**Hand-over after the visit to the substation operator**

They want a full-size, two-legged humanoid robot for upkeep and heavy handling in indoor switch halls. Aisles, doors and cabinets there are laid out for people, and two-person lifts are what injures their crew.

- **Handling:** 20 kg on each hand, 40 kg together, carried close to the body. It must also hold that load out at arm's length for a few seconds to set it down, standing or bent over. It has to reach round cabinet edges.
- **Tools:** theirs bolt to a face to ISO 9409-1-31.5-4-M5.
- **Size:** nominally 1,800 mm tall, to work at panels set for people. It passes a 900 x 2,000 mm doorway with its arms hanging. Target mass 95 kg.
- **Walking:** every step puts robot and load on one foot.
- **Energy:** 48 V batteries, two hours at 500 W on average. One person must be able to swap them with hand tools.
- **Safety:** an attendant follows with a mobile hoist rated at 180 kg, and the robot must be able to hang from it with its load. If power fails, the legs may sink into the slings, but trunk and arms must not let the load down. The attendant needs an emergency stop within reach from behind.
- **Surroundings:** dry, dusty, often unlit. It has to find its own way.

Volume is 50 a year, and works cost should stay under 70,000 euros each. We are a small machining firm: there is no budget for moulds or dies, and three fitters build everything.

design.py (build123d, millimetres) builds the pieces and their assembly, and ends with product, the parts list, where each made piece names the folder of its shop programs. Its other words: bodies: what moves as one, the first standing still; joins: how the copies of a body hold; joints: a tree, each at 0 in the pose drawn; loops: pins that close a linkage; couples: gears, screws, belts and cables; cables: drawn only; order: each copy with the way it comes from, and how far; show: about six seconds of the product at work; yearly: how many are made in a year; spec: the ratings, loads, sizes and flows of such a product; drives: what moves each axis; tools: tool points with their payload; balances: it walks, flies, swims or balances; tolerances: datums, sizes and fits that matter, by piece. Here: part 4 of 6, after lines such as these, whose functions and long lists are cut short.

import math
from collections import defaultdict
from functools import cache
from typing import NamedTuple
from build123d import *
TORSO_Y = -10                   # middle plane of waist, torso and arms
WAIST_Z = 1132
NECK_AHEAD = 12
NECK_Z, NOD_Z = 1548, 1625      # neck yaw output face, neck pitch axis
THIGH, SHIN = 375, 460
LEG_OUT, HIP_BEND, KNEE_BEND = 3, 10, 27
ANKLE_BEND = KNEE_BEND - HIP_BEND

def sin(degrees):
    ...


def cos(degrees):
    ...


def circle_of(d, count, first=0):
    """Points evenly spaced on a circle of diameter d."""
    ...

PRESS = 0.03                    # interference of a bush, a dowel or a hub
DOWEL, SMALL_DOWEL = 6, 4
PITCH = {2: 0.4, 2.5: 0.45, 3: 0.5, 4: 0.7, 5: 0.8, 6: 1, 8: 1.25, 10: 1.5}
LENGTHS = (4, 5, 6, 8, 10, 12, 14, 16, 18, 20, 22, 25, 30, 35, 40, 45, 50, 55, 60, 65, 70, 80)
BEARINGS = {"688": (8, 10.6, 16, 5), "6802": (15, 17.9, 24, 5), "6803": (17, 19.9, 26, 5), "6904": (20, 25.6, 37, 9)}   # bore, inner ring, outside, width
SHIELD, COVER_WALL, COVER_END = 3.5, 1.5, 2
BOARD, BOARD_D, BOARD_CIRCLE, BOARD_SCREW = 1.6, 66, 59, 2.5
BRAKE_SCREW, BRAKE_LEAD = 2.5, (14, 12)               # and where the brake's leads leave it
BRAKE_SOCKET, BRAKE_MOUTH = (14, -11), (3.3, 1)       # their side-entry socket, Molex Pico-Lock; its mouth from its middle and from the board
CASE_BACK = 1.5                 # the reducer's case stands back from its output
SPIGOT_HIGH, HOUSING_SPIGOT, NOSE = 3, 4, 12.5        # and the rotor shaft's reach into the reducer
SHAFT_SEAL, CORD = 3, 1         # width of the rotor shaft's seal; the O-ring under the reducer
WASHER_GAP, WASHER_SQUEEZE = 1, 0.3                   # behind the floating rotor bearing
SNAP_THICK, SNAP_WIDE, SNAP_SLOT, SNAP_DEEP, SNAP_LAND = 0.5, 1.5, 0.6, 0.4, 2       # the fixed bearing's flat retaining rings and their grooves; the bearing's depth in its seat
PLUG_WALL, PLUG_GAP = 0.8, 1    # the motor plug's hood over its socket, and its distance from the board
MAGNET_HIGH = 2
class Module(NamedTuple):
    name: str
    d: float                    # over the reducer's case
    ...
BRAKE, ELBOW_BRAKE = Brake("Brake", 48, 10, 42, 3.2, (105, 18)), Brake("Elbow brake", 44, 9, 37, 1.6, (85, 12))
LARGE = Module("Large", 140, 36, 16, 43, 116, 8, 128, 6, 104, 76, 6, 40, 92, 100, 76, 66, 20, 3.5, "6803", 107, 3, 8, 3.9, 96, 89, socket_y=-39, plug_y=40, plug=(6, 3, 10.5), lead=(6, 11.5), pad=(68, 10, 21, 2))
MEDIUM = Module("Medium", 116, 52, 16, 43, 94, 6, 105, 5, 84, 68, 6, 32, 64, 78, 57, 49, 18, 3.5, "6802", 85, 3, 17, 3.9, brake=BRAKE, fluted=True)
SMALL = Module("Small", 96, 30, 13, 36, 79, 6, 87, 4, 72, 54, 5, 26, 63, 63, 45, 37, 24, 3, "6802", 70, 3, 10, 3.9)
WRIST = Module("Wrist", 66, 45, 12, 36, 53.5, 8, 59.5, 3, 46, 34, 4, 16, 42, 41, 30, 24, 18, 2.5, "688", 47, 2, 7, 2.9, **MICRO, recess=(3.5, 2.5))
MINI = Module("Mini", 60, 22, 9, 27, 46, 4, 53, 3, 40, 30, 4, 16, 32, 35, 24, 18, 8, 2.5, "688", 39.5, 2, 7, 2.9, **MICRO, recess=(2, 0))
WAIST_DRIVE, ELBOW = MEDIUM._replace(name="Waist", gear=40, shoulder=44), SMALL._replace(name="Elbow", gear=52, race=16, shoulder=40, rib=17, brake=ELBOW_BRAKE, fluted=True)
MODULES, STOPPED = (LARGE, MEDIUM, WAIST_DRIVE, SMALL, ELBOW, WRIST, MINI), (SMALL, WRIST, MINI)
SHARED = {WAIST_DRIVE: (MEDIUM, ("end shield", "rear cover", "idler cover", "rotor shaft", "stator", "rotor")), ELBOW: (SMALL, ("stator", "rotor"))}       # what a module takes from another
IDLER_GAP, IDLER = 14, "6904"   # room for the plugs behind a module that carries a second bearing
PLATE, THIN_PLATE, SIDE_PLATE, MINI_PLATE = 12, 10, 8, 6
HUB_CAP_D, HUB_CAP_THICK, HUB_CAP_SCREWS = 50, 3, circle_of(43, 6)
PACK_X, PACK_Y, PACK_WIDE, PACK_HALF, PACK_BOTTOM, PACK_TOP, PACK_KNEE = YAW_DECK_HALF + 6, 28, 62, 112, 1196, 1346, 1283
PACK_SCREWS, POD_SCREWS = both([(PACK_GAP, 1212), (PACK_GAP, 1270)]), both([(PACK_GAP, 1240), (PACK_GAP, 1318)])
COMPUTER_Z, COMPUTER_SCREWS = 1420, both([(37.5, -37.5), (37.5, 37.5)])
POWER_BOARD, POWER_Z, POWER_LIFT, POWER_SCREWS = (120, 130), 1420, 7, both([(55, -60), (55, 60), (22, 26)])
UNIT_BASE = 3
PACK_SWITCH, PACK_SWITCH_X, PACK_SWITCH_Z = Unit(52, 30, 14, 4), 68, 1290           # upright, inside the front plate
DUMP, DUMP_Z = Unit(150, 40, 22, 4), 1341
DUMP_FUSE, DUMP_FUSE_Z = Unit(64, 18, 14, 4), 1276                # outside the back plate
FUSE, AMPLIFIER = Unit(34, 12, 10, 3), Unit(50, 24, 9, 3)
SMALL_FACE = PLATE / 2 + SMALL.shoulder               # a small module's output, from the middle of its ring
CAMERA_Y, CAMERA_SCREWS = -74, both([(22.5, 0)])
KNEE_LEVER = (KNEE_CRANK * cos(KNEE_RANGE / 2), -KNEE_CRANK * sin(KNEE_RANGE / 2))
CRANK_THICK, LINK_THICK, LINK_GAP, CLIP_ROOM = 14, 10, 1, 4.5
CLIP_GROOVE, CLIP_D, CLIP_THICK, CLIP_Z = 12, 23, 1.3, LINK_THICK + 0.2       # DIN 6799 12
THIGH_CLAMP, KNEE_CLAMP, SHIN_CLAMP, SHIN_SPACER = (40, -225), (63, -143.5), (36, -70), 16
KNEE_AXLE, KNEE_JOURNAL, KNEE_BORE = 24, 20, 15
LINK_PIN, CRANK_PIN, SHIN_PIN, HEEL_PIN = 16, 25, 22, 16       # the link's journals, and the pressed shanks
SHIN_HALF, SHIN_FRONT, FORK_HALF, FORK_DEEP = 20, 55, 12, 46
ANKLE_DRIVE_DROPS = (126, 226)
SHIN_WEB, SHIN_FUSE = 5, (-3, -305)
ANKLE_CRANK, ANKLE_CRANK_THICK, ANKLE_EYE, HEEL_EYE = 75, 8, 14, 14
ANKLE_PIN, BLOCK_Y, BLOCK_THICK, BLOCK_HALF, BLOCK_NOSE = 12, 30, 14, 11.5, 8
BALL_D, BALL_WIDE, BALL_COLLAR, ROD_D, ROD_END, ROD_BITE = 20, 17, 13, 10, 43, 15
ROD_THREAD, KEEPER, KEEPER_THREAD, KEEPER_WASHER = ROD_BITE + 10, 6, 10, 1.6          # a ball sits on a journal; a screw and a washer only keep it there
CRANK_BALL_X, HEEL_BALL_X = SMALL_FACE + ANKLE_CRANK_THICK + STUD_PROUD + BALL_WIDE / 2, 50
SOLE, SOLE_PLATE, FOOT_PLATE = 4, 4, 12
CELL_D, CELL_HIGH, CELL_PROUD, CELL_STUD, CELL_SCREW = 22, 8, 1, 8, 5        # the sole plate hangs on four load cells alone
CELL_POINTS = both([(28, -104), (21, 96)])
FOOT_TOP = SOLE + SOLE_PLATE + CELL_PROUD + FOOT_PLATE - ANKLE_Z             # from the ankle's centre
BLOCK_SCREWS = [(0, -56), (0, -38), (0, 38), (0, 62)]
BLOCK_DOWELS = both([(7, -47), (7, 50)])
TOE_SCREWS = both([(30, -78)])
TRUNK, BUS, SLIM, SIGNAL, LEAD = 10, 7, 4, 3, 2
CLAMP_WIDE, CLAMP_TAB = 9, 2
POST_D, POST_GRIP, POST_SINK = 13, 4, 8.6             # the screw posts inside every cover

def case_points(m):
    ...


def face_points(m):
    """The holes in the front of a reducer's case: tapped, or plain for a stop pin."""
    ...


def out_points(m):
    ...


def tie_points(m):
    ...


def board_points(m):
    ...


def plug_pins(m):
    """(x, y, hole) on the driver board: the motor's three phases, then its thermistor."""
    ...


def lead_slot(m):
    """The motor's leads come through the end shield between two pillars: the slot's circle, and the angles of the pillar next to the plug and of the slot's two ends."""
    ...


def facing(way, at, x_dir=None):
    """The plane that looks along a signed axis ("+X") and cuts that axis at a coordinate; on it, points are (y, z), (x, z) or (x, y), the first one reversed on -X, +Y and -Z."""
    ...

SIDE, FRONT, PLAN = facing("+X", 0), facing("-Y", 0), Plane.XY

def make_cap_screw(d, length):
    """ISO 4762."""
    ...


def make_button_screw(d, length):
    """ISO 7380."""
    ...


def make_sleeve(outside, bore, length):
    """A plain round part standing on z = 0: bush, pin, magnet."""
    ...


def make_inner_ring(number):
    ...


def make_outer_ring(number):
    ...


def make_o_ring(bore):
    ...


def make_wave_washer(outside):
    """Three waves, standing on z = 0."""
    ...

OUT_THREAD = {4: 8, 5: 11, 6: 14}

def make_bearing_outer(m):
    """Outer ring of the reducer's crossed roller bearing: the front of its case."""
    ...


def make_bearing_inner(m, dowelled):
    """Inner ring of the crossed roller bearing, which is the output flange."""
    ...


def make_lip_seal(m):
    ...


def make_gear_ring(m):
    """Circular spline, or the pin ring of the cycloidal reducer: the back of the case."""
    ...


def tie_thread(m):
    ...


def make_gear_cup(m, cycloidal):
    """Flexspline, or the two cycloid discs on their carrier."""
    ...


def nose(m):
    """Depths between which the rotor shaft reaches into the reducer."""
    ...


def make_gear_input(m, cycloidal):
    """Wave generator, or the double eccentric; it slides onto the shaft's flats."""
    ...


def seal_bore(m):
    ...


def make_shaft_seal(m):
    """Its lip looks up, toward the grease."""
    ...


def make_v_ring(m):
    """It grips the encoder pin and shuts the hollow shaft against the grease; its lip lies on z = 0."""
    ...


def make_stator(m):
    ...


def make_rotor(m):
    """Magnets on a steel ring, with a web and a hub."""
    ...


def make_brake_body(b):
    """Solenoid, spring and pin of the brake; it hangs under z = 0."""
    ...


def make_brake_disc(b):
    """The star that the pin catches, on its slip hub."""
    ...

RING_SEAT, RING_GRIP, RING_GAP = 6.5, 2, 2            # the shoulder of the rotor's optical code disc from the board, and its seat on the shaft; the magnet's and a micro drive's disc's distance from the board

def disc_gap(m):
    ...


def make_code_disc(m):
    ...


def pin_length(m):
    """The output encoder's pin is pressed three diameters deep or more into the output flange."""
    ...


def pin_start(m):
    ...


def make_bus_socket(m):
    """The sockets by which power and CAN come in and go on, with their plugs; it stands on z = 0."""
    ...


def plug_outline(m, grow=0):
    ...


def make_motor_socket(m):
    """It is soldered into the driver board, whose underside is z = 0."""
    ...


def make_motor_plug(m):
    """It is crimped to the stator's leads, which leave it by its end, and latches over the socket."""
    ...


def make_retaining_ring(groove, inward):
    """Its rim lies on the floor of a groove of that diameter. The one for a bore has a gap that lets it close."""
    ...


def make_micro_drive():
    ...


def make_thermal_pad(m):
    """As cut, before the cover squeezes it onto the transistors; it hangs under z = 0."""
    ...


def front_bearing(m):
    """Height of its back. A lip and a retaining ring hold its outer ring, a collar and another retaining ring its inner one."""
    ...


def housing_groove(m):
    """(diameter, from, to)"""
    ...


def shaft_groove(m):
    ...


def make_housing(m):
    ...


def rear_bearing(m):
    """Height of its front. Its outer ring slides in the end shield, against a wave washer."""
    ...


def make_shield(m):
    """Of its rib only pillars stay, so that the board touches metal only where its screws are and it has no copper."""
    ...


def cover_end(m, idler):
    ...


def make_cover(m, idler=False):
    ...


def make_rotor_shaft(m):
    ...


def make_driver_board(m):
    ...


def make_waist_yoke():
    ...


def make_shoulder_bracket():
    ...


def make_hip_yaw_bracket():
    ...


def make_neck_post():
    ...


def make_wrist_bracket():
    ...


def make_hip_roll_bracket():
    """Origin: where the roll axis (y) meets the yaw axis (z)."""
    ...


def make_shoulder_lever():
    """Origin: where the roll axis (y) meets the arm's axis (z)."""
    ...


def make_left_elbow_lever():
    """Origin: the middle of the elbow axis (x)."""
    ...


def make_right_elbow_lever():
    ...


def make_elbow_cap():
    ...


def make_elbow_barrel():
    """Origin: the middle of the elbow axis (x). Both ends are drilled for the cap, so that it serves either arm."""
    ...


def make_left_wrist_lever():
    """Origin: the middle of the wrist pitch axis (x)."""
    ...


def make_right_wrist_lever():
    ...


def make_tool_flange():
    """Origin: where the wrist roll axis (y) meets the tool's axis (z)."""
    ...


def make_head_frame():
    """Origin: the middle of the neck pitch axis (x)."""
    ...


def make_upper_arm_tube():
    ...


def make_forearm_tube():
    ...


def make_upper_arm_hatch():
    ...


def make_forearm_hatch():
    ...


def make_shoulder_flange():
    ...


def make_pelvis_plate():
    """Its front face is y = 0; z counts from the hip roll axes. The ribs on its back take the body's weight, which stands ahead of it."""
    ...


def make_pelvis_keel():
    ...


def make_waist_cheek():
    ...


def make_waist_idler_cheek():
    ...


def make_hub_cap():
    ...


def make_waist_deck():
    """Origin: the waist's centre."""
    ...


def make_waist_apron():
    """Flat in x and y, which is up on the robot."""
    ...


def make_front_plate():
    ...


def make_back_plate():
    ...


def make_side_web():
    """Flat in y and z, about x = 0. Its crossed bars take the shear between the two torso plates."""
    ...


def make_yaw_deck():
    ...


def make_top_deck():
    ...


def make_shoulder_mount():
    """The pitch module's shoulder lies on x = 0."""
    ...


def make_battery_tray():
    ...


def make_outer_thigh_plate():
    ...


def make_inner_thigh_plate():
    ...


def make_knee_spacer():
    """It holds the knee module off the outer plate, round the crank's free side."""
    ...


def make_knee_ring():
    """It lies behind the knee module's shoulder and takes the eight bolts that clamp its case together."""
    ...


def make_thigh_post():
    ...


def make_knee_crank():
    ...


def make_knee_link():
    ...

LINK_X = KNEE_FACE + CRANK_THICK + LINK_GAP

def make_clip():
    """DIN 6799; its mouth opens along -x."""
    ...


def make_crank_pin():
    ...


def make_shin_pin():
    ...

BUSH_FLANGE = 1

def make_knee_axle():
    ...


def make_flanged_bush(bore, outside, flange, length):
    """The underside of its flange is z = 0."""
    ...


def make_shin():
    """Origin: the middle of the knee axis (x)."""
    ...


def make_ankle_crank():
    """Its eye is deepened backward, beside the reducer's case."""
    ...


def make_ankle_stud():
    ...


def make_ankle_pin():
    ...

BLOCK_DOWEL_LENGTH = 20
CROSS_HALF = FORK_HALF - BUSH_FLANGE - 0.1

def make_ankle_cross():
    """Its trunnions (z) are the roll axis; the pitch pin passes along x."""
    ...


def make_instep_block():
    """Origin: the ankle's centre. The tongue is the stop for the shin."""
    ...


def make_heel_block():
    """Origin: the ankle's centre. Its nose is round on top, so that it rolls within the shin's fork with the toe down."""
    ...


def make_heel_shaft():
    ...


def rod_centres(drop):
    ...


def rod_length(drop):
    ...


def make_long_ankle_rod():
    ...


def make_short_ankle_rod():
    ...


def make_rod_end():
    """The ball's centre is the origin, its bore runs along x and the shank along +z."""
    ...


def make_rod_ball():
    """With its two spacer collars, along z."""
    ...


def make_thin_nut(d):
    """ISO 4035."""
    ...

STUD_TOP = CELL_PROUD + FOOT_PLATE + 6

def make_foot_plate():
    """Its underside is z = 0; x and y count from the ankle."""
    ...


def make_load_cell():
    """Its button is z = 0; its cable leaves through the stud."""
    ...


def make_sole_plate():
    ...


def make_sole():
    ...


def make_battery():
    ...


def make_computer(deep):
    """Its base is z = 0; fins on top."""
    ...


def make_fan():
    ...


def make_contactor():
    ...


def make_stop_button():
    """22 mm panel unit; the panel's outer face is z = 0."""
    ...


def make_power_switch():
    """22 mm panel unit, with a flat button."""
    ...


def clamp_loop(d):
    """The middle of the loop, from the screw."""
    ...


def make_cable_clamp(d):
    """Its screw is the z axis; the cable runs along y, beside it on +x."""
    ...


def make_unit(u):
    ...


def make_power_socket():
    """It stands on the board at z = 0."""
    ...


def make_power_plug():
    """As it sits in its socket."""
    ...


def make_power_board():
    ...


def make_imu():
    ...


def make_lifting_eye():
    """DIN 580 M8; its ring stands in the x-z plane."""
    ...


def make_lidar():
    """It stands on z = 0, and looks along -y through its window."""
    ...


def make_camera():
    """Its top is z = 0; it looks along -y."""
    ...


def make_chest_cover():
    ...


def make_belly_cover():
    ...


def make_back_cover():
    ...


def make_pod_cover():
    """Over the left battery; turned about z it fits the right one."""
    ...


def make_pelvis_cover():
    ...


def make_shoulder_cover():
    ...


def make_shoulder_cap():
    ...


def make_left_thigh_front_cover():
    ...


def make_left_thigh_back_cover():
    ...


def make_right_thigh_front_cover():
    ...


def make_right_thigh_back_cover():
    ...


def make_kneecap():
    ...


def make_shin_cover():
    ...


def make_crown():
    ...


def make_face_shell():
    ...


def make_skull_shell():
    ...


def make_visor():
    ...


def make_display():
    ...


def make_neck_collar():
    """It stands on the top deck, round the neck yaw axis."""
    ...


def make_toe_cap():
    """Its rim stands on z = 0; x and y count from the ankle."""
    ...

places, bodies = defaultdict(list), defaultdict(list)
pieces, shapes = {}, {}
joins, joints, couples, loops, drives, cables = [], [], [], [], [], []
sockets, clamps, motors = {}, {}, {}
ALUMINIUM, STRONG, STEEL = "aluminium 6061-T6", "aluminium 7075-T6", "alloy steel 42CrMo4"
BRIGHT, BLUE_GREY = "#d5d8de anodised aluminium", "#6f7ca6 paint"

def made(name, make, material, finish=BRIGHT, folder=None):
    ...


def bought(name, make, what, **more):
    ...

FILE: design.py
def tapped(plane, points, screw, depth):
    """The thread list of a bought unit, for holes that enter at the plane."""
    return [{"male": False, "d": screw, "pitch": PITCH[screw], "from": xyz(plane.from_local_coords((*p, 0))), "to": xyz(plane.from_local_coords((*p, -depth)))} for p in points]


def xyz(v):
    return [round(c, 4) for c in v]


def point(at, x=0, y=0, z=0):
    return xyz((at * Pos(x, y, z)).position)


def way(at, x=0, y=0, z=1):
    return [round(c, 7) for c in ((at * Pos(x, y, z)).position - at.position).normalized()]


def put(piece, body, at):
    """Places one copy and gives its name."""
    places[piece].append(at)
    bodies[body].append(f"{piece}-{len(places[piece])}")
    return bodies[body][-1]


def step(copies, at, travel, direction=(0, 0, 1)):
    """One step of the order: the copies come from a direction in the frame at."""
    return {"put": [copies] if isinstance(copies, str) else copies, "from": way(at, *direction), "travel": travel}


def group(name, steps, at, travel, direction=(0, 0, 1)):
    return [{"group": name, "steps": steps}, step("@" + name, at, travel, direction)]


# Every screw goes in with medium threadlocker, which is not listed
def screws(body, at, points, d, grip, button=False, bite=None, sunk=0):
    """Screws whose heads bear on the plane z = 0 of at, through a grip: the step that drives them."""
    length = max(n for n in LENGTHS if n <= grip + (bite or 2 * d) + 1e-6)
    name = f"{'Button' if button else 'Cap'} screw M{d}x{length}"
    bought(name, lambda: (make_button_screw if button else make_cap_screw)(d, length), f"{'ISO7380' if button else 'ISO4762'} M{d}x{length}")
    return step([put(name, body, at * Pos(*p)) for p in points], at, length + 1 + sunk)


def bearing(number, outer_body, inner_body, at):
    what, more = (f"deep groove ball bearing {number}-2RS, 6.4 kN, 3.7 kN static", {"grams": 18, "finish": "steel"}) if number == IDLER else (f"BEARING {number}", {})
    return [put(bought(f"Bearing {number} outer ring", lambda: make_outer_ring(number), what, **more), outer_body, at),
            put(bought(f"Bearing {number} inner ring", lambda: make_inner_ring(number), what, **more), inner_body, at)]


def hinge(name, on, moves, at, limits=None, stands_at=0, direction=(0, 0, 1)):
    joints.append({"name": name, "type": "hinge", "on": on, "moves": moves, "at": point(at), "axis": way(at, *direction), **({"range": [v - stands_at for v in limits]} if limits else {})})


class Gearing(NamedTuple):
    label: str
    m: Module
    what: str
    ratio: int
    rated: float
    peak: float
    speed: float
    grams: int
    finish: str

    @property
    def cycloidal(self):
        return self.what.startswith("cycloidal")


BLACK_RING, PALE = "#16181d paint", "#cdd1d9 anodised aluminium"
HIP_GEAR = Gearing("Large", LARGE, "cycloidal reducer 140 mm 63:1, 130/380 N m", 63, 130, 380, 400, 1900, PALE)
WAIST_GEAR = Gearing("Waist", WAIST_DRIVE, "cycloidal reducer 116 x 40, two stages 171:1, 200/430 N m, 1000 N m in an emergency stop", 171, 170, 420, 150, 1830, PALE)
ARM_GEAR = Gearing("Medium", MEDIUM, "strain wave reducer size 25, long cup in an aluminium case 116 x 52, 100:1, 87/204 N m, 369 N m in an emergency stop", 100, 87, 204, 180, 1200, BLACK_RING)
ELBOW_GEAR = Gearing("Elbow", ELBOW, "strain wave reducer size 25, long cup in an aluminium case 96 x 52, 120:1, 87/217 N m, 395 N m in an emergency stop", 120, 87, 217, 180, 1050, BLACK_RING)
SMALL_GEAR = Gearing("Small", SMALL, "strain wave reducer size 25, flat cup 96 x 30, 100:1, 47/110 N m", 100, 47, 110, 180, 850, BLACK_RING)
ANKLE_GEAR = Gearing("Ankle", SMALL, "cycloidal reducer 96 mm 79:1, 85/170 N m", 79, 62, 162, 330, 950, PALE)
HIP_YAW_GEAR = Gearing("Hip yaw", SMALL, "cycloidal reducer 96 mm 95:1, 85/170 N m, tilting moment 410 N m", 95, 85, 170, 180, 1400, BLACK_RING)
WRIST_GEAR = Gearing("Wrist", WRIST, "strain wave reducer size 17, long cup in an aluminium case 66 x 45, 100:1, 24/54 N m", 100, 24, 54, 180, 460, BLACK_RING)
NECK_GEAR = Gearing("Mini", MINI, "strain wave reducer size 14, flat cup 60 x 22, 100:1, 5.4/19 N m", 100, 5.4, 19, 180, 230, BLACK_RING)
# Stator and rotor grams, and the rating of each frameless motor
MOTORS = {LARGE: (480, 195, "1100 W, 2.5/7.2 N m"), MEDIUM: (265, 105, "540 W, 1.2/3.6 N m"), SMALL: (255, 100, "520 W, 1.1/2.9 N m"), WRIST: (90, 36, "110 W, 0.34/1.0 N m"), MINI: (40, 14, "50 W, 0.1/0.28 N m")}


def gear_parts(g):
    """The six parts of a reducer unit."""
    ring, cup, centre = ("pin ring", "cycloid discs", "eccentric") if g.cycloidal else ("circular spline", "flexspline", "wave generator")
    return [f"{g.label} {part}" for part in ("output bearing outer ring", ring, "lip seal", "output bearing inner ring", cup, centre)]


def list_gearing(g):
    m, what = g.m, g.what + ", with crossed roller bearing and lip seal"
    outer, ring, seal, inner, cup, centre = gear_parts(g)
    cup_share, centre_share = (0.2, 0.03) if g.cycloidal else (0.045, 0.1)
    rings = (1 - cup_share - centre_share) * g.grams
    bought(outer, lambda: make_bearing_outer(m), what, grams=0.2 * rings, finish=g.finish, threads=tapped(facing("+Z", -CASE_BACK), [] if m in STOPPED else face_points(m), m.case_screw, m.race - CASE_BACK))
    bought(ring, lambda: make_gear_ring(m), what, grams=0.42 * rings, finish=g.finish, threads=tapped(facing("-Z", -m.gear), tie_points(m), m.tie, tie_thread(m)))
    bought(seal, lambda: make_lip_seal(m), what, grams=0.001 * g.grams, finish="black rubber", material="rubber NBR")
    bought(inner, lambda: make_bearing_inner(m, g is WAIST_GEAR), what, grams=0.38 * rings, finish="steel", threads=tapped(Plane.XY, out_points(m), m.out_screw, OUT_THREAD[m.out_screw]))
    bought(cup, lambda: make_gear_cup(m, g.cycloidal), what, grams=cup_share * g.grams, finish="steel")
    bought(centre, lambda: make_gear_input(m, g.cycloidal), what, grams=centre_share * g.grams, finish="steel")


def maker_of(m, part):
    """The module for which a part of this one is drawn."""
    other, parts = SHARED.get(m, (m, ()))
    return other if part in parts else m


def list_module(m):
    made(f"{m.name} housing", lambda: make_housing(m), ALUMINIUM, BLACK_RING.replace("paint", "anodised aluminium") if m.micro else BRIGHT)
    if maker_of(m, "end shield") is m:
        made(f"{m.name} end shield", lambda: make_shield(m), ALUMINIUM)
        made(f"{m.name} rear cover", lambda: make_cover(m), ALUMINIUM)
        made(f"{m.name} rotor shaft", lambda: make_rotor_shaft(m), STEEL, "blackened steel")
    if m in MOTORS:
        stator, rotor, rating = MOTORS[m]
        motor = f"frameless torque motor {m.stator} x {m.stack}, 48 V {rating}, with thermistor"
        bought(f"{m.name} stator", lambda: make_stator(m), motor, grams=stator, finish="copper")
        bought(f"{m.name} rotor", lambda: make_rotor(m), motor, grams=rotor, finish="steel")


for module in MODULES:
    list_module(module)
for gearing in (HIP_GEAR, WAIST_GEAR, ARM_GEAR, ELBOW_GEAR, SMALL_GEAR, ANKLE_GEAR, HIP_YAW_GEAR, WRIST_GEAR, NECK_GEAR):
    list_gearing(gearing)
made("Large idler cover", lambda: make_cover(LARGE, True), ALUMINIUM)
made("Medium idler cover", lambda: make_cover(MEDIUM, True), ALUMINIUM)
made("Driver board", lambda: make_driver_board(MEDIUM), "FR4", "green")
made("Large driver board", lambda: make_driver_board(LARGE), "FR4", "green")
bought("Micro drive", make_micro_drive, "round servo drive board 48 V 5 A with CAN, an optical and a magnetic encoder", grams=8, finish="green plastic")
bought("Large bus socket", lambda: make_bus_socket(LARGE), "connector 2+2, keyed block of two 70 A sockets and a 15 A socket, with latching plugs", grams=30, finish="#e3c11c plastic")
bought("Bus socket", lambda: make_bus_socket(MEDIUM), "connector XT30 2+2, two keyed sockets and latching plugs with moulded boots, 15 A, 30 A in bursts", grams=5, finish="#e3c11c plastic")
bought("Mini bus socket", lambda: make_bus_socket(MINI), "connector 2+2, keyed twin socket and latching plugs with moulded boots, 8 A", grams=3, finish="#e3c11c plastic")
for size, module, rating, grams in (("Large motor", LARGE, "35 A, 80 A in bursts", 4), ("Motor", MEDIUM, "15 A, 30 A in bursts", 1.5), ("Mini motor", MINI, "5 A", 0.4)):
    for half, make in (("socket", make_motor_socket), ("plug", make_motor_plug)):
        bought(f"{size} {half}", lambda make=make, m=module: make(m), f"connector 3+2, keyed board socket with sprung contacts and its latching crimp plug, {rating}", grams=grams, finish="black plastic")
for brake in (BRAKE, ELBOW_BRAKE):
    for half, make, grams, finish in zip(("body", "disc"), (make_brake_body, make_brake_disc), brake.grams, ("blackened steel", "steel")):
        bought(f"{brake.name} {half}", lambda make=make, b=brake: make(b), f"spring-applied pin brake {brake.d} mm, 48 V 6 W, with a friction hub that slips at {brake.slip} N m", grams=grams, finish=finish)
bought("Code disc", lambda: make_code_disc(MEDIUM), "reflective encoder disc with index, on an aluminium hub 20 x 12", grams=2.5, finish="aluminium")
bought("Mini code disc", lambda: make_code_disc(MINI), "reflective encoder disc with index, on an aluminium hub 14 x 6", grams=1.5, finish="aluminium")
TURNED_OVER, BACK = Rot(0, 180, 0), (0, 0, -1)

def inner_leads(m, at, body):
    """The stator's leads run through their slot and round a pillar to the plug, with slack to mate it while the board is held off; the brake's pair turns and runs flat into its socket under the board."""
    (circle, pillar, _, end), d = lead_slot(m), m.lead[0]
    level = min(m.rib, PLUG_GAP + m.plug[2]) / 2 - m.board

    def round_at(across, angle, z, slope=0):
        return [body, point(at, *circle_of(across, 1, angle)[0], z), way(at, sin(angle), -cos(angle), -slope)]

    through = [round_at(circle - 1, end, -m.iron - m.stack - m.coil, 0.9), round_at(m.board_d + d + 0.2, pillar, level),
               [body, point(at, plug_outline(m).bounding_box().min.X, plug_pins(m)[-1][1], level), way(at, 3, -1 if m is LARGE else 0, 0)]]
    cables.append({"d": d, "finish": "red rubber", "through": through})
    if m.brake:
        (x, y), (reach, high) = BRAKE_SOCKET, BRAKE_MOUTH
        cables.append({"d": 1.2, "finish": "blue rubber", "through": [[body, point(at, *BRAKE_LEAD, -m.back - SHIELD - m.brake.length), way(at, *BACK)], [body, point(at, x, y + reach, high - m.board), way(at, 0, -1, 0)]]})


def retaining_ring(d, inward):
    what = f"flat-wire retaining ring for a {'bore' if inward else 'shaft'} of {round(d + 2 * SNAP_DEEP * (-1 if inward else 1))}, {SNAP_THICK} thick"
    return bought(f"{'Bore' if inward else 'Shaft'} retaining ring {d:g}", lambda: make_retaining_ring(d, inward), what, material="spring steel", finish="steel", flexible=True)


def seals(m):
    """The names of a module's O-ring, shaft seal and V-ring."""
    return (bought(f"O-ring {m.spline}x{CORD}", lambda: make_o_ring(m.spline), f"ORING {m.spline}x{CORD}"),
            bought(f"Shaft seal {m.journal}", lambda: make_shaft_seal(m), f"radial shaft seal {m.journal} x {seal_bore(m)} x {SHAFT_SEAL}", material="rubber NBR", finish="black rubber"),
            bought(f"V-ring {m.pin}", lambda: make_v_ring(m), f"V-ring seal V-{m.pin}A", material="rubber NBR", finish="black rubber"))


def joint_module(name, g, at, out_at, case, out, idler=False, direct=True):
    """One module with its output face at the frame at, for the joint of that name: the steps that build it on the bench."""
    m, spin = g.m, f"{name} rotor"
    size, (_, _, outside, width) = "Mini " if m.micro else "Large " if m is LARGE else "", BEARINGS[m.bearing]
    assert (at.position - out_at.position).length < 1e-3, name

    def fit(part, body):
        """A shared part lies as far behind this reducer as behind the other."""
        return put(f"{maker_of(m, part).name} {part}", body, at * Pos(0, 0, maker_of(m, part).gear - m.gear))

    outer, ring, seal, inner, cup, centre = (put(p, b, out_at if b == out else at) for p, b in zip(gear_parts(g), (case, case, case, out, out, spin)))
    housing, shield, stator, cover = (fit(part, case) for part in ("housing", "end shield", "stator", "idler cover" if idler else "rear cover"))
    shaft, rotor = fit("rotor shaft", spin), fit("rotor", spin)
    motor_socket, motor_plug = (put(f"{size}motor {half}".capitalize(), case, at * Pos(0, 0, -m.board)) for half in ("socket", "plug"))
    front, rear = bearing(m.bearing, case, spin, at * Pos(0, 0, front_bearing(m))), bearing(m.bearing, case, spin, at * Pos(0, 0, rear_bearing(m) - width))
    bore_ring = put(retaining_ring(housing_groove(m)[0], True), case, at * Pos(0, 0, front_bearing(m) - SNAP_THICK))
    shaft_ring = put(retaining_ring(shaft_groove(m)[0], False), spin, at * Pos(0, 0, front_bearing(m) + width))
    washer = bought(f"Wave washer {outside}", lambda: make_wave_washer(outside), f"wave spring washer for a bearing of {outside}, 40 N", material="spring steel", finish="steel", flexible=True)
    washer = put(washer, case, at * Pos(0, 0, rear_bearing(m) - width - WASHER_GAP))
    o_ring, shaft_seal, v_ring = (put(p, b, at * Pos(0, 0, z)) for p, b, z in zip(seals(m), (case, case, out), (0.4 * CORD - m.gear, HOUSING_SPIGOT - SHAFT_SEAL - m.gear, -nose(m)[0])))
    code = put("Mini code disc" if m.micro else "Code disc", spin, at * Pos(0, 0, disc_gap(m) - m.board))
    pin = put(bought(f"Encoder pin {m.pin}x{pin_length(m)}", lambda: make_sleeve(m.pin, 0, pin_length(m)), f"ISO2338 {m.pin}x{pin_length(m)}"), out, at * Pos(0, 0, -pin_start(m) - pin_length(m)))
    magnet = bought(f"Encoder magnet {m.pin}", lambda: make_sleeve(m.pin, 0, MAGNET_HIGH), f"diametric disc magnet {m.pin} x {MAGNET_HIGH}", grams=0.1 if m.micro else 0.2, finish="nickel")
    magnet = put(magnet, out, at * Pos(0, 0, RING_GAP - m.board))
    under = at * Pos(0, 0, -m.board) * TURNED_OVER
    board, socket = put("Micro drive" if m.micro else f"{size}driver board".capitalize(), case, under), put(f"{size}bus socket".capitalize(), case, under * Pos(0, m.socket_y, BOARD))
    joins.extend([[stator, housing, "glue"], [rotor, shaft, "glue"], [centre, shaft, "glue"], [code, shaft, "glue"], [magnet, pin, "glue"], [socket, board, "solder"], [motor_socket, board, "solder"],
                  [front[0], housing, "press"], [front[1], shaft, "press"], [rear[1], shaft, "press"], [shaft_seal, housing, "press"], [pin, inner, "press"], [v_ring, pin, "press"], [bore_ring, housing, "snap"], [shaft_ring, shaft, "snap"]])
    # Every press is made while the shaft or the ring can be backed up; reducer and brake slide on afterwards, with retaining compound
    steps = [{"put": [housing]}, step(front, at, m.back, BACK), step(bore_ring, at, m.back, BACK), step(stator, at, m.back, BACK),
             *group(f"{name} rotor set", [{"put": [shaft]}, step(rotor, at, m.back, BACK), step(rear, at, m.gear + 5, BACK)], at, m.back, BACK), step(shaft_ring, at, m.gear), step(shaft_seal, at, m.gear), step(o_ring, at, m.gear),
             *group(f"{name} reducer", [{"put": [outer, ring, seal, inner, cup, centre]}, step(pin, at, m.gear + 2, BACK), step(v_ring, at, m.board, BACK)], at, m.board),
             *group(f"{name} shield", [{"put": [shield]}, step(washer, at, 10)], at, m.gear + 5, BACK)]
    if b := m.brake:
        seat = at * Pos(0, 0, -m.back - SHIELD)
        magnet_body, disc = put(f"{b.name} body", case, seat), put(f"{b.name} disc", spin, seat)
        joins.append([disc, shaft, "glue"])
        steps += [step([magnet_body, disc], at, m.rib + 5, BACK), screws(case, seat * TURNED_OVER * Pos(0, 0, b.length - BRAKE_SCREW), circle_of(b.circle, 2), BRAKE_SCREW, b.length - BRAKE_SCREW, bite=SHIELD + 1.5)]
    steps += [step(code, at, 12, BACK), step(magnet, at, 10, BACK), *group(f"{name} board", [{"put": [board]}, step(socket, at, 10, BACK), step([motor_socket, motor_plug], at, 10)], at, 15, BACK),
              screws(case, under * Pos(0, 0, BOARD), board_points(m), m.board_screw, BOARD, bite=2 * m.board_screw - 0.5)]
    if m.micro:
        steps += [step(cover, at, m.gear, BACK)]
    else:
        pad = bought(f"{size}thermal pad".capitalize(), lambda: make_thermal_pad(m), "thermal gap pad {0} x {1} x {3}, 6 W/mK".format(*m.pad), material="silicone", finish="grey rubber")
        pad = put(pad, case, under * Pos(0, m.pad[2], BOARD + m.headroom))
        joins.append([pad, cover, "glue"])
        steps += group(f"{name} cover", [{"put": [cover]}, step(pad, at, m.gear)], at, m.gear, BACK)
    steps += [screws(case, at * Pos(0, 0, -cover_end(m, idler)) * TURNED_OVER, tie_points(m), m.tie, cover_end(m, idler) - m.gear, bite=tie_thread(m) - 1)]
    sockets[name] = (case, under * Pos(0, m.socket_y, BOARD), m)
    motors[name] = [stator, rotor]
    inner_leads(m, at, case)
    joint = next(j for j in joints if j["name"] == name)
    joints.append({"name": spin, "type": "hinge", "on": case, "moves": spin, "at": point(at), "axis": joint["axis"]})
    couples.append({"follows": spin, "drive": name, "ratio": -g.ratio if joint["on"] == case else g.ratio, "between": [centre, cup], "unit": True})
    if direct:
        drives.append({"joint": name, "by": motors[name], "rated": g.rated, "peak": g.peak, "speed": g.speed, "brake": bool(m.brake)})
    return {"group": f"{name} module", "steps": steps}


def seat_module(name, g, at, out_at, case, out, ring, **more):
    """Builds a module, slides it back into the ring (so thick) that carries it, and bolts it through its case."""
    m = g.m
    sunk = CASE_BACK + m.sink
    return [joint_module(name, g, at, out_at, case, out, **more), step(f"@{name} module", at, m.length + (25 if more.get("idler") else 5) - m.shoulder),
            screws(case, at * Pos(0, 0, -sunk), case_points(m), m.case_screw, m.shoulder - sunk, bite=ring)]


def horn_screws(m, at, body, grip):
    """The screws that hold a link on a module's output."""
    return screws(body, at * Pos(0, 0, grip), out_points(m), m.out_screw, grip, bite=OUT_THREAD[m.out_screw] - 1)


def on(at, side, coordinate):
    """The frame on a face of the piece at that place."""
    return at * facing(side, coordinate).location


def cover_screws(body, at, points, bite=8, sunk=35):
    return screws(body, at * Pos(0, 0, POST_GRIP), points, 4, POST_GRIP, True, bite, sunk)


# ================================================================ The robot
for name, make, material in (
        ("Pelvis plate", make_pelvis_plate, STRONG), ("Pelvis keel", make_pelvis_keel, ALUMINIUM), ("Waist yoke", make_waist_yoke, STRONG), ("Waist cheek", make_waist_cheek, STRONG),
        ("Waist idler cheek", make_waist_idler_cheek, STRONG), ("Waist deck", make_waist_deck, STRONG), ("Waist apron", make_waist_apron, ALUMINIUM), ("Hub cap", make_hub_cap, ALUMINIUM),
        ("Front plate", make_front_plate, ALUMINIUM), ("Back plate", make_back_plate, ALUMINIUM), ("Yaw deck", make_yaw_deck, ALUMINIUM), ("Top deck", make_top_deck, ALUMINIUM),
        ("Shoulder mount", make_shoulder_mount, STRONG), ("Battery tray", make_battery_tray, ALUMINIUM), ("Shoulder flange", make_shoulder_flange, ALUMINIUM),
        ("Shoulder bracket", make_shoulder_bracket, STRONG), ("Shoulder lever", make_shoulder_lever, STRONG), ("Upper arm tube", make_upper_arm_tube, ALUMINIUM),
        ("Elbow barrel", make_elbow_barrel, ALUMINIUM), ("Elbow cap", make_elbow_cap, ALUMINIUM), ("Side web", make_side_web, ALUMINIUM),
        ("Left elbow lever", make_left_elbow_lever, STRONG), ("Right elbow lever", make_right_elbow_lever, STRONG),
        ("Wrist bracket", make_wrist_bracket, STRONG), ("Left wrist lever", make_left_wrist_lever, STRONG), ("Right wrist lever", make_right_wrist_lever, STRONG),
        ("Tool flange", make_tool_flange, STRONG), ("Neck post", make_neck_post, ALUMINIUM), ("Head frame", make_head_frame, ALUMINIUM),
        ("Hip roll bracket", make_hip_roll_bracket, STRONG), ("Hip yaw bracket", make_hip_yaw_bracket, STRONG), ("Outer thigh plate", make_outer_thigh_plate, STRONG),
        ("Inner thigh plate", make_inner_thigh_plate, STRONG), ("Knee spacer", make_knee_spacer, ALUMINIUM), ("Knee ring", make_knee_ring, STRONG),
        ("Thigh post", make_thigh_post, ALUMINIUM), ("Knee crank", make_knee_crank, STRONG),
        ("Knee link", make_knee_link, STRONG), ("Shin", make_shin, STRONG), ("Ankle crank", make_ankle_crank, STRONG), ("Instep block", make_instep_block, STRONG), ("Heel block", make_heel_block, STRONG)):
    made(name, make, material)
for name, make in (("Crank pin", make_crank_pin), ("Shin pin", make_shin_pin), ("Knee axle", make_knee_axle), ("Ankle cross", make_ankle_cross), ("Ankle pin", make_ankle_pin), ("Heel shaft", make_heel_shaft), ("Ankle stud", make_ankle_stud)):
    made(name, make, STEEL, "blackened steel")
made("Long ankle rod", make_long_ankle_rod, "stainless steel 304", "stainless steel")
made("Short ankle rod", make_short_ankle_rod, "stainless steel 304", "stainless steel")
made("Forearm tube", make_forearm_tube, ALUMINIUM, "#9aa1bd anodised aluminium")
made("Foot plate", make_foot_plate, ALUMINIUM, "#e9eaee anodised aluminium")
made("Sole plate", make_sole_plate, STRONG, "#e9eaee anodised aluminium")
made("Sole", make_sole, "rubber", "#b9bcc6 rubber")
made("Power board", make_power_board, "FR4", "green")
for name, make in (("Chest cover", make_chest_cover), ("Belly cover", make_belly_cover), ("Back cover", make_back_cover), ("Pelvis cover", make_pelvis_cover), ("Shoulder cover", make_shoulder_cover),
                   ("Shoulder cap", make_shoulder_cap), ("Left thigh front cover", make_left_thigh_front_cover), ("Left thigh back cover", make_left_thigh_back_cover),
                   ("Right thigh front cover", make_right_thigh_front_cover), ("Right thigh back cover", make_right_thigh_back_cover), ("Kneecap", make_kneecap), ("Shin cover", make_shin_cover),
                   ("Pod cover", make_pod_cover), ("Neck collar", make_neck_collar), ("Forearm hatch", make_forearm_hatch)):
    made(name, make, "PA12", BLUE_GREY)
for name, make in (("Face shell", make_face_shell), ("Skull shell", make_skull_shell), ("Crown", make_crown)):
    made(name, make, "PA12", "#939bbd paint")
made("Toe cap", make_toe_cap, "PA12", "#eeeef2 paint")
made("Upper arm hatch", make_upper_arm_hatch, "PA12", "#d5d8de paint")
made("Visor", make_visor, "resin", "#2b3a66 clear plastic")          # polished on both sides, with a tint that passes infrared
UNDER = facing("-Z", 0)
bought("Battery", make_battery, "lithium-ion battery 48 V 630 Wh (13S4P, 52 cells 18650 of 3.35 Ah in a case) with protection board, thermistor, 40 A fuse, keyed XT90 plug and charging socket", grams=3100, finish="#8890ad plastic", threads=tapped(facing("+X", PACK_X + PACK_WIDE), POD_SCREWS, 4, 10))
bought("Perception computer", lambda: make_computer(50), "embedded vision computer 19 V 40 W", grams=620, finish="#23252c paint", threads=tapped(UNDER, COMPUTER_SCREWS, 4, 8))
bought("Motion computer", lambda: make_computer(38), "embedded real-time computer 19 V 25 W with six CAN ports and radio stop receiver", grams=450, finish="#23252c paint", threads=tapped(UNDER, COMPUTER_SCREWS, 4, 8))
bought("Fan", make_fan, "fan 60 x 15, 24 V 2 W", grams=35, finish="black plastic")
bought("Contactor", make_contactor, "DC contactor 100 A with stud terminals and mirror contact, coil 24 V 4 W", grams=130, finish="black plastic")
bought("Stop button", make_stop_button, "emergency stop button 22 mm, two break contacts 24 V 3 A", grams=35, finish="#c8221c plastic", threads=[{"male": True, "d": 22, "pitch": 1.5, "from": [0, 0, 0], "to": [0, 0, -28]}])
bought("Power switch", make_power_switch, "latching push switch 22 mm, 60 V DC 5 A", grams=20, finish="#23252c plastic", threads=pieces["Stop button"]["threads"])
bought("Pack switch", lambda: make_unit(PACK_SWITCH), "two-way battery switch 100 V 60 A, back-to-back MOSFETs: it passes braking current into its pack, and blocks current from one pack to the other", grams=50, finish="#23252c paint")
bought("Dump unit", lambda: make_unit(DUMP), "shunt regulator 56 V with braking resistor 0.55 ohm and thermal cut-out, 150 W, 5.7 kW for a second", grams=380, finish="aluminium")
bought("Dump fuse", lambda: make_unit(DUMP_FUSE), "bolt-down fuse 30 A 58 V, slow, in a covered holder", grams=25, finish="black plastic")
bought("Power socket", make_power_socket, "connector XT90, upright board socket and keyed plug with its sheath, 45 A, 90 A in bursts", grams=7, finish="#e3c11c plastic")
bought("Power plug", make_power_plug, pieces["Power socket"]["bought"], grams=9, finish="#e3c11c plastic")
bought("Line fuse", lambda: make_unit(FUSE), "in-line fuse 5 A 58 V in a holder that passes the CAN pair", grams=6, finish="black plastic")
bought("Foot amplifier", lambda: make_unit(AMPLIFIER), "bridge amplifier for four load cells, 18 to 60 V 1 W, CAN", grams=18, finish="#23252c paint")
bought("Panel nut", lambda: make_sleeve(29, 22, 6), "ring nut M22 x 1.5", grams=2, finish="black plastic", material="PA6", threads=[{"male": False, "d": 22, "pitch": 1.5, "from": [0, 0, 0], "to": [0, 0, 6]}])
bought("Inertial unit", make_imu, "inertial measurement unit 5 V 0.5 W, USB", grams=20, finish="#23252c paint")
bought("Lifting eye", make_lifting_eye, "lifting eye DIN 580 M8, 140 kg", grams=50, finish="stainless steel", threads=[{"male": True, "d": 8, "pitch": 1.25, "from": [0, 0, 0], "to": [0, 0, -13]}])
bought("Lidar", make_lidar, "solid-state lidar 120 x 90 degrees, 19 V 7 W", grams=200, finish="#3a3d46 paint")
bought("Depth camera", make_camera, "stereo depth camera 90 x 25 x 25, 5 V 2 W", grams=72, finish="aluminium", threads=tapped(PLAN, CAMERA_SCREWS, 3, 6))
bought("Display", make_display, "display module 2.4 inch with loudspeaker, 5 V 1 W, USB", grams=45, finish="#2f8fc4 plastic")
bought("Load cell", make_load_cell, "load cell 2 kN, bridge 350 ohm, M8 stud and M5 button", grams=26, finish="stainless steel",
       threads=[*tapped(UNDER, [(0, 0)], CELL_SCREW, CELL_HIGH), {"male": True, "d": CELL_STUD, "pitch": PITCH[CELL_STUD], "from": [0, 0, CELL_HIGH], "to": [0, 0, STUD_TOP]}])
bought("Board spacer", lambda: make_sleeve(6, 3.2, POWER_LIFT), f"spacer 6 x 3.2 x {POWER_LIFT}", grams=0.3, finish="white plastic", material="PA6")
for name, size in (("Knee bush", (KNEE_JOURNAL, KNEE_JOURNAL + 3, 30, SIDE_PLATE - 0.5)), ("Ankle bush", (ANKLE_PIN, ANKLE_PIN + 2, 18, 10))):
    bought(name, lambda size=size: make_flanged_bush(*size), f"flanged plain bearing {size[0]} x {size[1]} x {size[3] + BUSH_FLANGE}, bronze with PTFE", material="phosphor bronze", finish="bronze")
bought("Link bush", lambda: make_sleeve(LINK_PIN + 2 + PRESS, LINK_PIN, LINK_THICK), f"plain bearing {LINK_PIN} x {LINK_PIN + 2} x {LINK_THICK}, bronze with PTFE", material="phosphor bronze", finish="bronze")
bought("Link clip", make_clip, f"DIN6799 {CLIP_GROOVE}")
bought("Rod end", make_rod_end, "rod end M10, 10 bore, wide angle", grams=48, finish="steel", threads=tapped(facing("+Z", ROD_END), [(0, 0)], ROD_D, ROD_BITE + 2))
bought("Rod end ball", make_rod_ball, "rod end M10, 10 bore, wide angle", grams=22, finish="chrome")
bought("Rod nut", lambda: make_thin_nut(ROD_D), f"ISO4035 M{ROD_D}")
bought("Lock nut", lambda: make_thin_nut(CELL_STUD), f"ISO4035 M{CELL_STUD}")
bought(f"Washer M{KEEPER}", lambda: make_sleeve(12, 6.4, KEEPER_WASHER), f"ISO7089 M{KEEPER}")
for name in ("Long ankle rod", "Short ankle rod"):
    length = rod_length(ANKLE_DRIVE_DROPS[name.startswith("Short")])
    pieces[name]["threads"] = [{"male": True, "d": ROD_D, "pitch": PITCH[ROD_D], "from": [0, 0, a], "to": [0, 0, b]} for a, b in ((0, ROD_THREAD), (length, length - ROD_THREAD))]

X, Y, Z = (1, 0, 0), (0, 1, 0), (0, 0, 1)
AHEAD, DOWN = (0, -1, 0), (0, 0, -1)
SIDES = {"left": 1, "right": -1}
HALF_TURN = Rot(0, 0, 180)
WORLD = Location()
WAIST = Pos(0, TORSO_Y, WAIST_Z)
TORSO = Pos(0, TORSO_Y, 0)
NECK = Pos(0, TORSO_Y - NECK_AHEAD, 0)
HEAD_AT = NECK * Pos(0, 0, NOD_Z)
frames = {"pelvis": WORLD, "waist yoke": WAIST, "waist deck": WAIST, "torso": TORSO, "neck": HEAD_AT, "head": HEAD_AT}
bodies["pelvis"] = []


def second_bearing(at, plate, cover, body, other):
    """Bearing and hub cap in an inner plate whose inner face is z = 0 of at, with z outward: (the step on the bench, the steps once the plate is on)."""
    rings, cap = bearing(IDLER, body, other, at), put("Hub cap", body, at * Pos(0, 0, SIDE_PLATE))
    # The bearing is pressed into the loose plate; its inner ring then slides onto the cover's stub, with a retaining compound of medium strength
    joins.extend([[rings[0], plate, "press"], [rings[1], cover, "glue"]])
    return step(rings, at, 15), [step(cap, at, 10), screws(body, at * Pos(0, 0, SIDE_PLATE + HUB_CAP_THICK), HUB_CAP_SCREWS, 3, HUB_CAP_THICK, True)]


def latest(piece):
    return f"{piece}-{len(places[piece])}"


def bush(piece, body, at, holder):
    name = put(piece, body, at)
    joins.append([name, holder, "press"])
    return step(name, at, 15)


def dowels(body, at, points, length, holder, direction=Z, d=DOWEL):
    """Pressed in until they are flush with the plane z = 0 of at."""
    name = bought(f"Dowel {d}x{length}", lambda: make_sleeve(d, 0, length), f"hardened dowel pin {d} m6 x {length}", material="bearing steel 100Cr6", finish="steel")
    pins = [put(name, body, at * Pos(*p, -length)) for p in points]
    joins.extend([pin, holder, "press"] for pin in pins)
    return step(pins, at, length + 2, direction)


def stop_pin(g, at, body, toward):
    """In the front of the latest such reducer, whose output face is at, so many degrees from x."""
    m = g.m
    length = max(n for n in LENGTHS if n <= m.race + 6)
    return dowels(body, at * Pos(0, 0, length - m.race), circle_of(m.case_circle, 1, toward), length, latest(gear_parts(g)[0]), d=m.stop_pin)


def unit(piece, u, body, at, bite):
    """A bought box, screwed onto the plane z = 0 of at."""
    return [step(put(piece, body, at), at, 15), screws(body, at * Pos(0, 0, UNIT_BASE), u.screws, u.screw, UNIT_BASE, True, bite)]


def cable_clamp(name, d, body, at, lift=0):
    """On the plane z = 0 of at, or on a spacer so high, with its loop toward x."""
    piece, (reach, high) = bought(f"Cable clamp {d}", lambda: make_cable_clamp(d), f"P-clip for a {d} mm cable, M4", grams=1, finish="black plastic", material="PA6"), clamp_loop(d)
    clamps[name], steps = (body, at * Pos(reach, 0, lift + high)), []
    if lift:
        spacer = bought(f"Clamp spacer {lift}", lambda: make_sleeve(8, 4.3, lift), f"spacer 8 x 4.3 x {lift}", material=ALUMINIUM, finish="aluminium")
        steps = [step(put(spacer, body, at), at, 2 * lift + 10)]
    return [*steps, step(put(piece, body, at * Pos(0, 0, lift)), at, lift + 10), screws(body, at * Pos(0, 0, lift + CLAMP_TAB), [(0, 0)], 4, lift + CLAMP_TAB, True, 6 if lift else 4)]


def clip(body, eye, pin):
    name = put("Link clip", body, eye * Pos(0, 0, CLIP_Z))
    joins.append([name, pin, "snap"])
    return step(name, eye, 22, X)


# ---------------------------------------------------------------- Legs
def crank_angle(motor, ball, length):
    """The turn about x, from pointing backward, at which an ankle crank holds its rod on the heel's ball."""
    low, high = -60, 60
    for _ in range(40):
        middle = (low + high) / 2
        low, high = (low, middle) if ((motor * Rot(middle, 0, 0) * Pos(0, ANKLE_CRANK, 0)).position - ball).length > length else (middle, high)
    return low

def ankle_drive(side, label, s, drop, shin, foot):
    """One module in the shin with its output to the side s, its crank and its rod: (steps at the shin, steps once the foot is on)."""
    name, body, rod_body, out = f"{side} {label} ankle crank", f"{side} shin", f"{side} {label} ankle rod", "+X" if s > 0 else "-X"
    heel = on(foot * Pos(0, ANKLE_CRANK, 0), out, s * HEEL_BALL_X)
    turn = shin * Pos(0, 0, -drop) * Rot(crank_angle(shin * Pos(s * CRANK_BALL_X, 0, -drop), heel.position, rod_centres(drop)), 0, 0)
    at, out_at = on(shin * Pos(0, 0, -drop), out, s * SMALL_FACE), turn * facing(out, s * SMALL_FACE, Y).location
    top = out_at * Pos(ANKLE_CRANK, 0, CRANK_BALL_X - SMALL_FACE)
    hinge(name, body, name, at * Rot(0, 90 - s * 90, 0))
    arm, stud = put("Ankle crank", name, out_at), put("Ankle stud", name, top * Pos(0, 0, -BALL_WIDE / 2))
    joins.append([stud, arm, "press"])
    first = seat_module(name, ANKLE_GEAR, at * Rot(0, 0, s * (120 if label == "upper" else 60)), out_at, body, name, PLATE, direct=False)
    along = (heel.position - top.position).normalized()
    across = Vector(way(shin, *X))
    across -= along * across.dot(along)
    ends = [Plane(top.position, x_dir=across, z_dir=along).location, Plane(heel.position, x_dir=across, z_dir=-along).location]
    rod = put("Long ankle rod" if label == "upper" else "Short ankle rod", rod_body, ends[0] * Pos(0, 0, ROD_END - ROD_BITE))
    steps = [{"put": [rod]}]
    for end, ball, owner in zip(ends, (top, heel), (name, f"{side} foot")):
        steps += [step(put("Rod nut", rod_body, end * Pos(0, 0, ROD_END)), end, ROD_BITE + 7, BACK), step([put("Rod end", rod_body, end), put("Rod end ball", owner, ball)], end, ROD_BITE + 2, BACK)]
    joints.append({"name": rod_body, "type": "ball", "on": name, "moves": rod_body, "at": point(top), "axis": way(top)})
    loops.append({"between": [rod_body, f"{side} foot"], "type": "ball", "at": point(heel), "axis": way(heel)})

    def keep(ball, owner):
        collar = ball * Pos(0, 0, BALL_WIDE / 2)
        return [step(put(f"Washer M{KEEPER}", owner, collar), collar, 5), screws(owner, collar * Pos(0, 0, KEEPER_WASHER), [(0, 0)], KEEPER, KEEPER_WASHER, True, KEEPER_THREAD - 1)]

    # Crank and rod are joined on the bench, and go onto the output and the heel shaft together
    bench = [{"put": [arm]}, step(stud, at, 40, BACK), *group(rod_body, steps, top, 20), *keep(top, name)]
    return first, [*group(name, bench, heel, 20), horn_screws(SMALL, out_at, name, ANKLE_CRANK_THICK - SMALL.out_screw - 0.2), *keep(heel, f"{side} foot")]


def lower_leg(side, s, shin):
    """Shin, ankle and foot, built on the bench."""
    body, cross_body, foot_body, outward = f"{side} shin", f"{side} ankle", f"{side} foot", (s, 0, 0)
    cross = shin * Pos(0, 0, -SHIN) * Rot(-ANKLE_BEND, 0, 0)
    foot = cross * Rot(0, s * LEG_OUT, 0)
    frames.update({body: shin, foot_body: foot})
    # As in any two-crank ankle the limits are coupled: roll has its whole range from 30 degrees forward to 30 toe down; beyond that, and with the knee far bent, the controller keeps the upper crank off the knee link
    hinge(f"{side} ankle pitch", body, cross_body, cross, (-45, 30), ANKLE_BEND, (-1, 0, 0))
    hinge(f"{side} ankle roll", cross_body, foot_body, cross, (-20, 20), -LEG_OUT, (0, -s, 0))
    out = "+X" if s > 0 else "-X"
    bone, axle, pin = put("Shin", body, shin), put("Knee axle", body, on(shin, out, 0)), put("Shin pin", body, on(shin * Pos(0, *KNEE_LEVER), out, s * LINK_X))
    steps = [{"put": [bone]}, step(axle, shin, 100, (-s, 0, 0)), step(pin, shin, 50, outward), *unit("Line fuse", FUSE, body, on(shin * Pos(0, *SHIN_FUSE), out, s * SHIN_WEB / 2), SHIN_WEB)]
    spider, pivot = put("Ankle cross", cross_body, cross * Rot(90, 0, 0)), put("Ankle pin", body, on(cross, "+X", 0))
    steps += [*group(f"{side} ankle cross", [{"put": [spider]}, *(bush("Ankle bush", cross_body, on(cross, w, x), spider) for w, x in (("+X", CROSS_HALF), ("-X", -CROSS_HALF)))], shin, 50, DOWN), step(pivot, cross, 45, X)]
    instep, heel, shaft = put("Instep block", foot_body, foot), put("Heel block", foot_body, foot), put("Heel shaft", foot_body, on(foot * Pos(0, ANKLE_CRANK, 0), out, 0))
    steps += group(f"{side} instep", [{"put": [instep]}, bush("Ankle bush", foot_body, on(foot, "+Y", -BLOCK_Y), instep)], foot, 20, AHEAD)
    steps += group(f"{side} heel", [{"put": [heel]}, bush("Ankle bush", foot_body, on(foot, "-Y", BLOCK_Y), heel), step(shaft, foot, 75, (-s, 0, 0))], foot, 20, Y)
    under = foot * Pos(0, 0, FOOT_TOP - FOOT_PLATE)
    beneath, top = under * Pos(0, 0, -CELL_PROUD - SOLE_PLATE), foot * Pos(0, 0, FOOT_TOP)
    plate, sole_plate, sole = put("Foot plate", foot_body, under), put("Sole plate", foot_body, beneath), put("Sole", foot_body, beneath * Pos(0, 0, -SOLE))
    bench = [{"put": [plate]}, *unit("Foot amplifier", AMPLIFIER, foot_body, top * Rot(0, 0, 90), 6),
             step([put("Load cell", foot_body, under * Pos(*p, -CELL_PROUD)) for p in CELL_POINTS], foot, 22, DOWN), step([put("Lock nut", foot_body, top * Pos(*p)) for p in CELL_POINTS], foot, 8)]
    steps += [*group(f"{side} foot plate", bench, foot, 20, DOWN), *(dowels(foot_body, on(under, "-Z", 0), BLOCK_DOWELS[k:k + 2], BLOCK_DOWEL_LENGTH, block, d=SMALL_DOWEL) for k, block in ((0, instep), (2, heel))),
              screws(foot_body, on(under, "-Z", 6.5), BLOCK_SCREWS, 6, FOOT_PLATE - 6.5), step(sole_plate, foot, 15, DOWN), screws(foot_body, on(beneath, "-Z", 0), CELL_POINTS, CELL_SCREW, SOLE_PLATE, True, 6),
              step(sole, foot, 15, DOWN), {"put": [put("Toe cap", foot_body, top)], "path": [xyz(7 * Vector(way(foot))), xyz(110 * Vector(way(foot, *AHEAD)))]}, cover_screws(foot_body, top, TOE_SCREWS)]
    joins.extend([[axle, bone, "press"], [pin, bone, "press"], [pivot, bone, "press"], [shaft, heel, "press"], [sole, sole_plate, "glue"]])
    upper, lower = (ankle_drive(side, label, way_out, drop, shin, foot) for label, way_out, drop in zip(("upper", "lower"), (s, -s), ANKLE_DRIVE_DROPS))
    # Both motors work both axes, together for pitch and against each other for roll; each axis names one and rates the pair
    for joint, other, label, lever in (("pitch", "roll", "upper", 2), ("roll", "pitch", "lower", 2 * HEEL_BALL_X / ANKLE_CRANK)):
        drives.append({"joint": f"{side} ankle {joint}", "with": f"{side} ankle {other}", "by": motors[f"{side} {label} ankle crank"], "rated": round(lever * ANKLE_GEAR.rated), "peak": round(lever * ANKLE_GEAR.peak), "speed": ANKLE_GEAR.speed, "brake": False})
    clamp = cable_clamp(f"{side} shin", BUS, body, shin * Pos(0, *SHIN_CLAMP) * facing("-X" if s > 0 else "+X", -s * SHIN_HALF, Y).location, SHIN_SPACER)
    return steps + upper[0] + lower[0] + upper[1] + lower[1] + clamp


def flank_screws(body, at, points, x, bite=8):
    return [cover_screws(body, on(at, "+X", x), points, bite), cover_screws(body, on(at, "-X", -x), [(-y, z) for y, z in points], bite)]
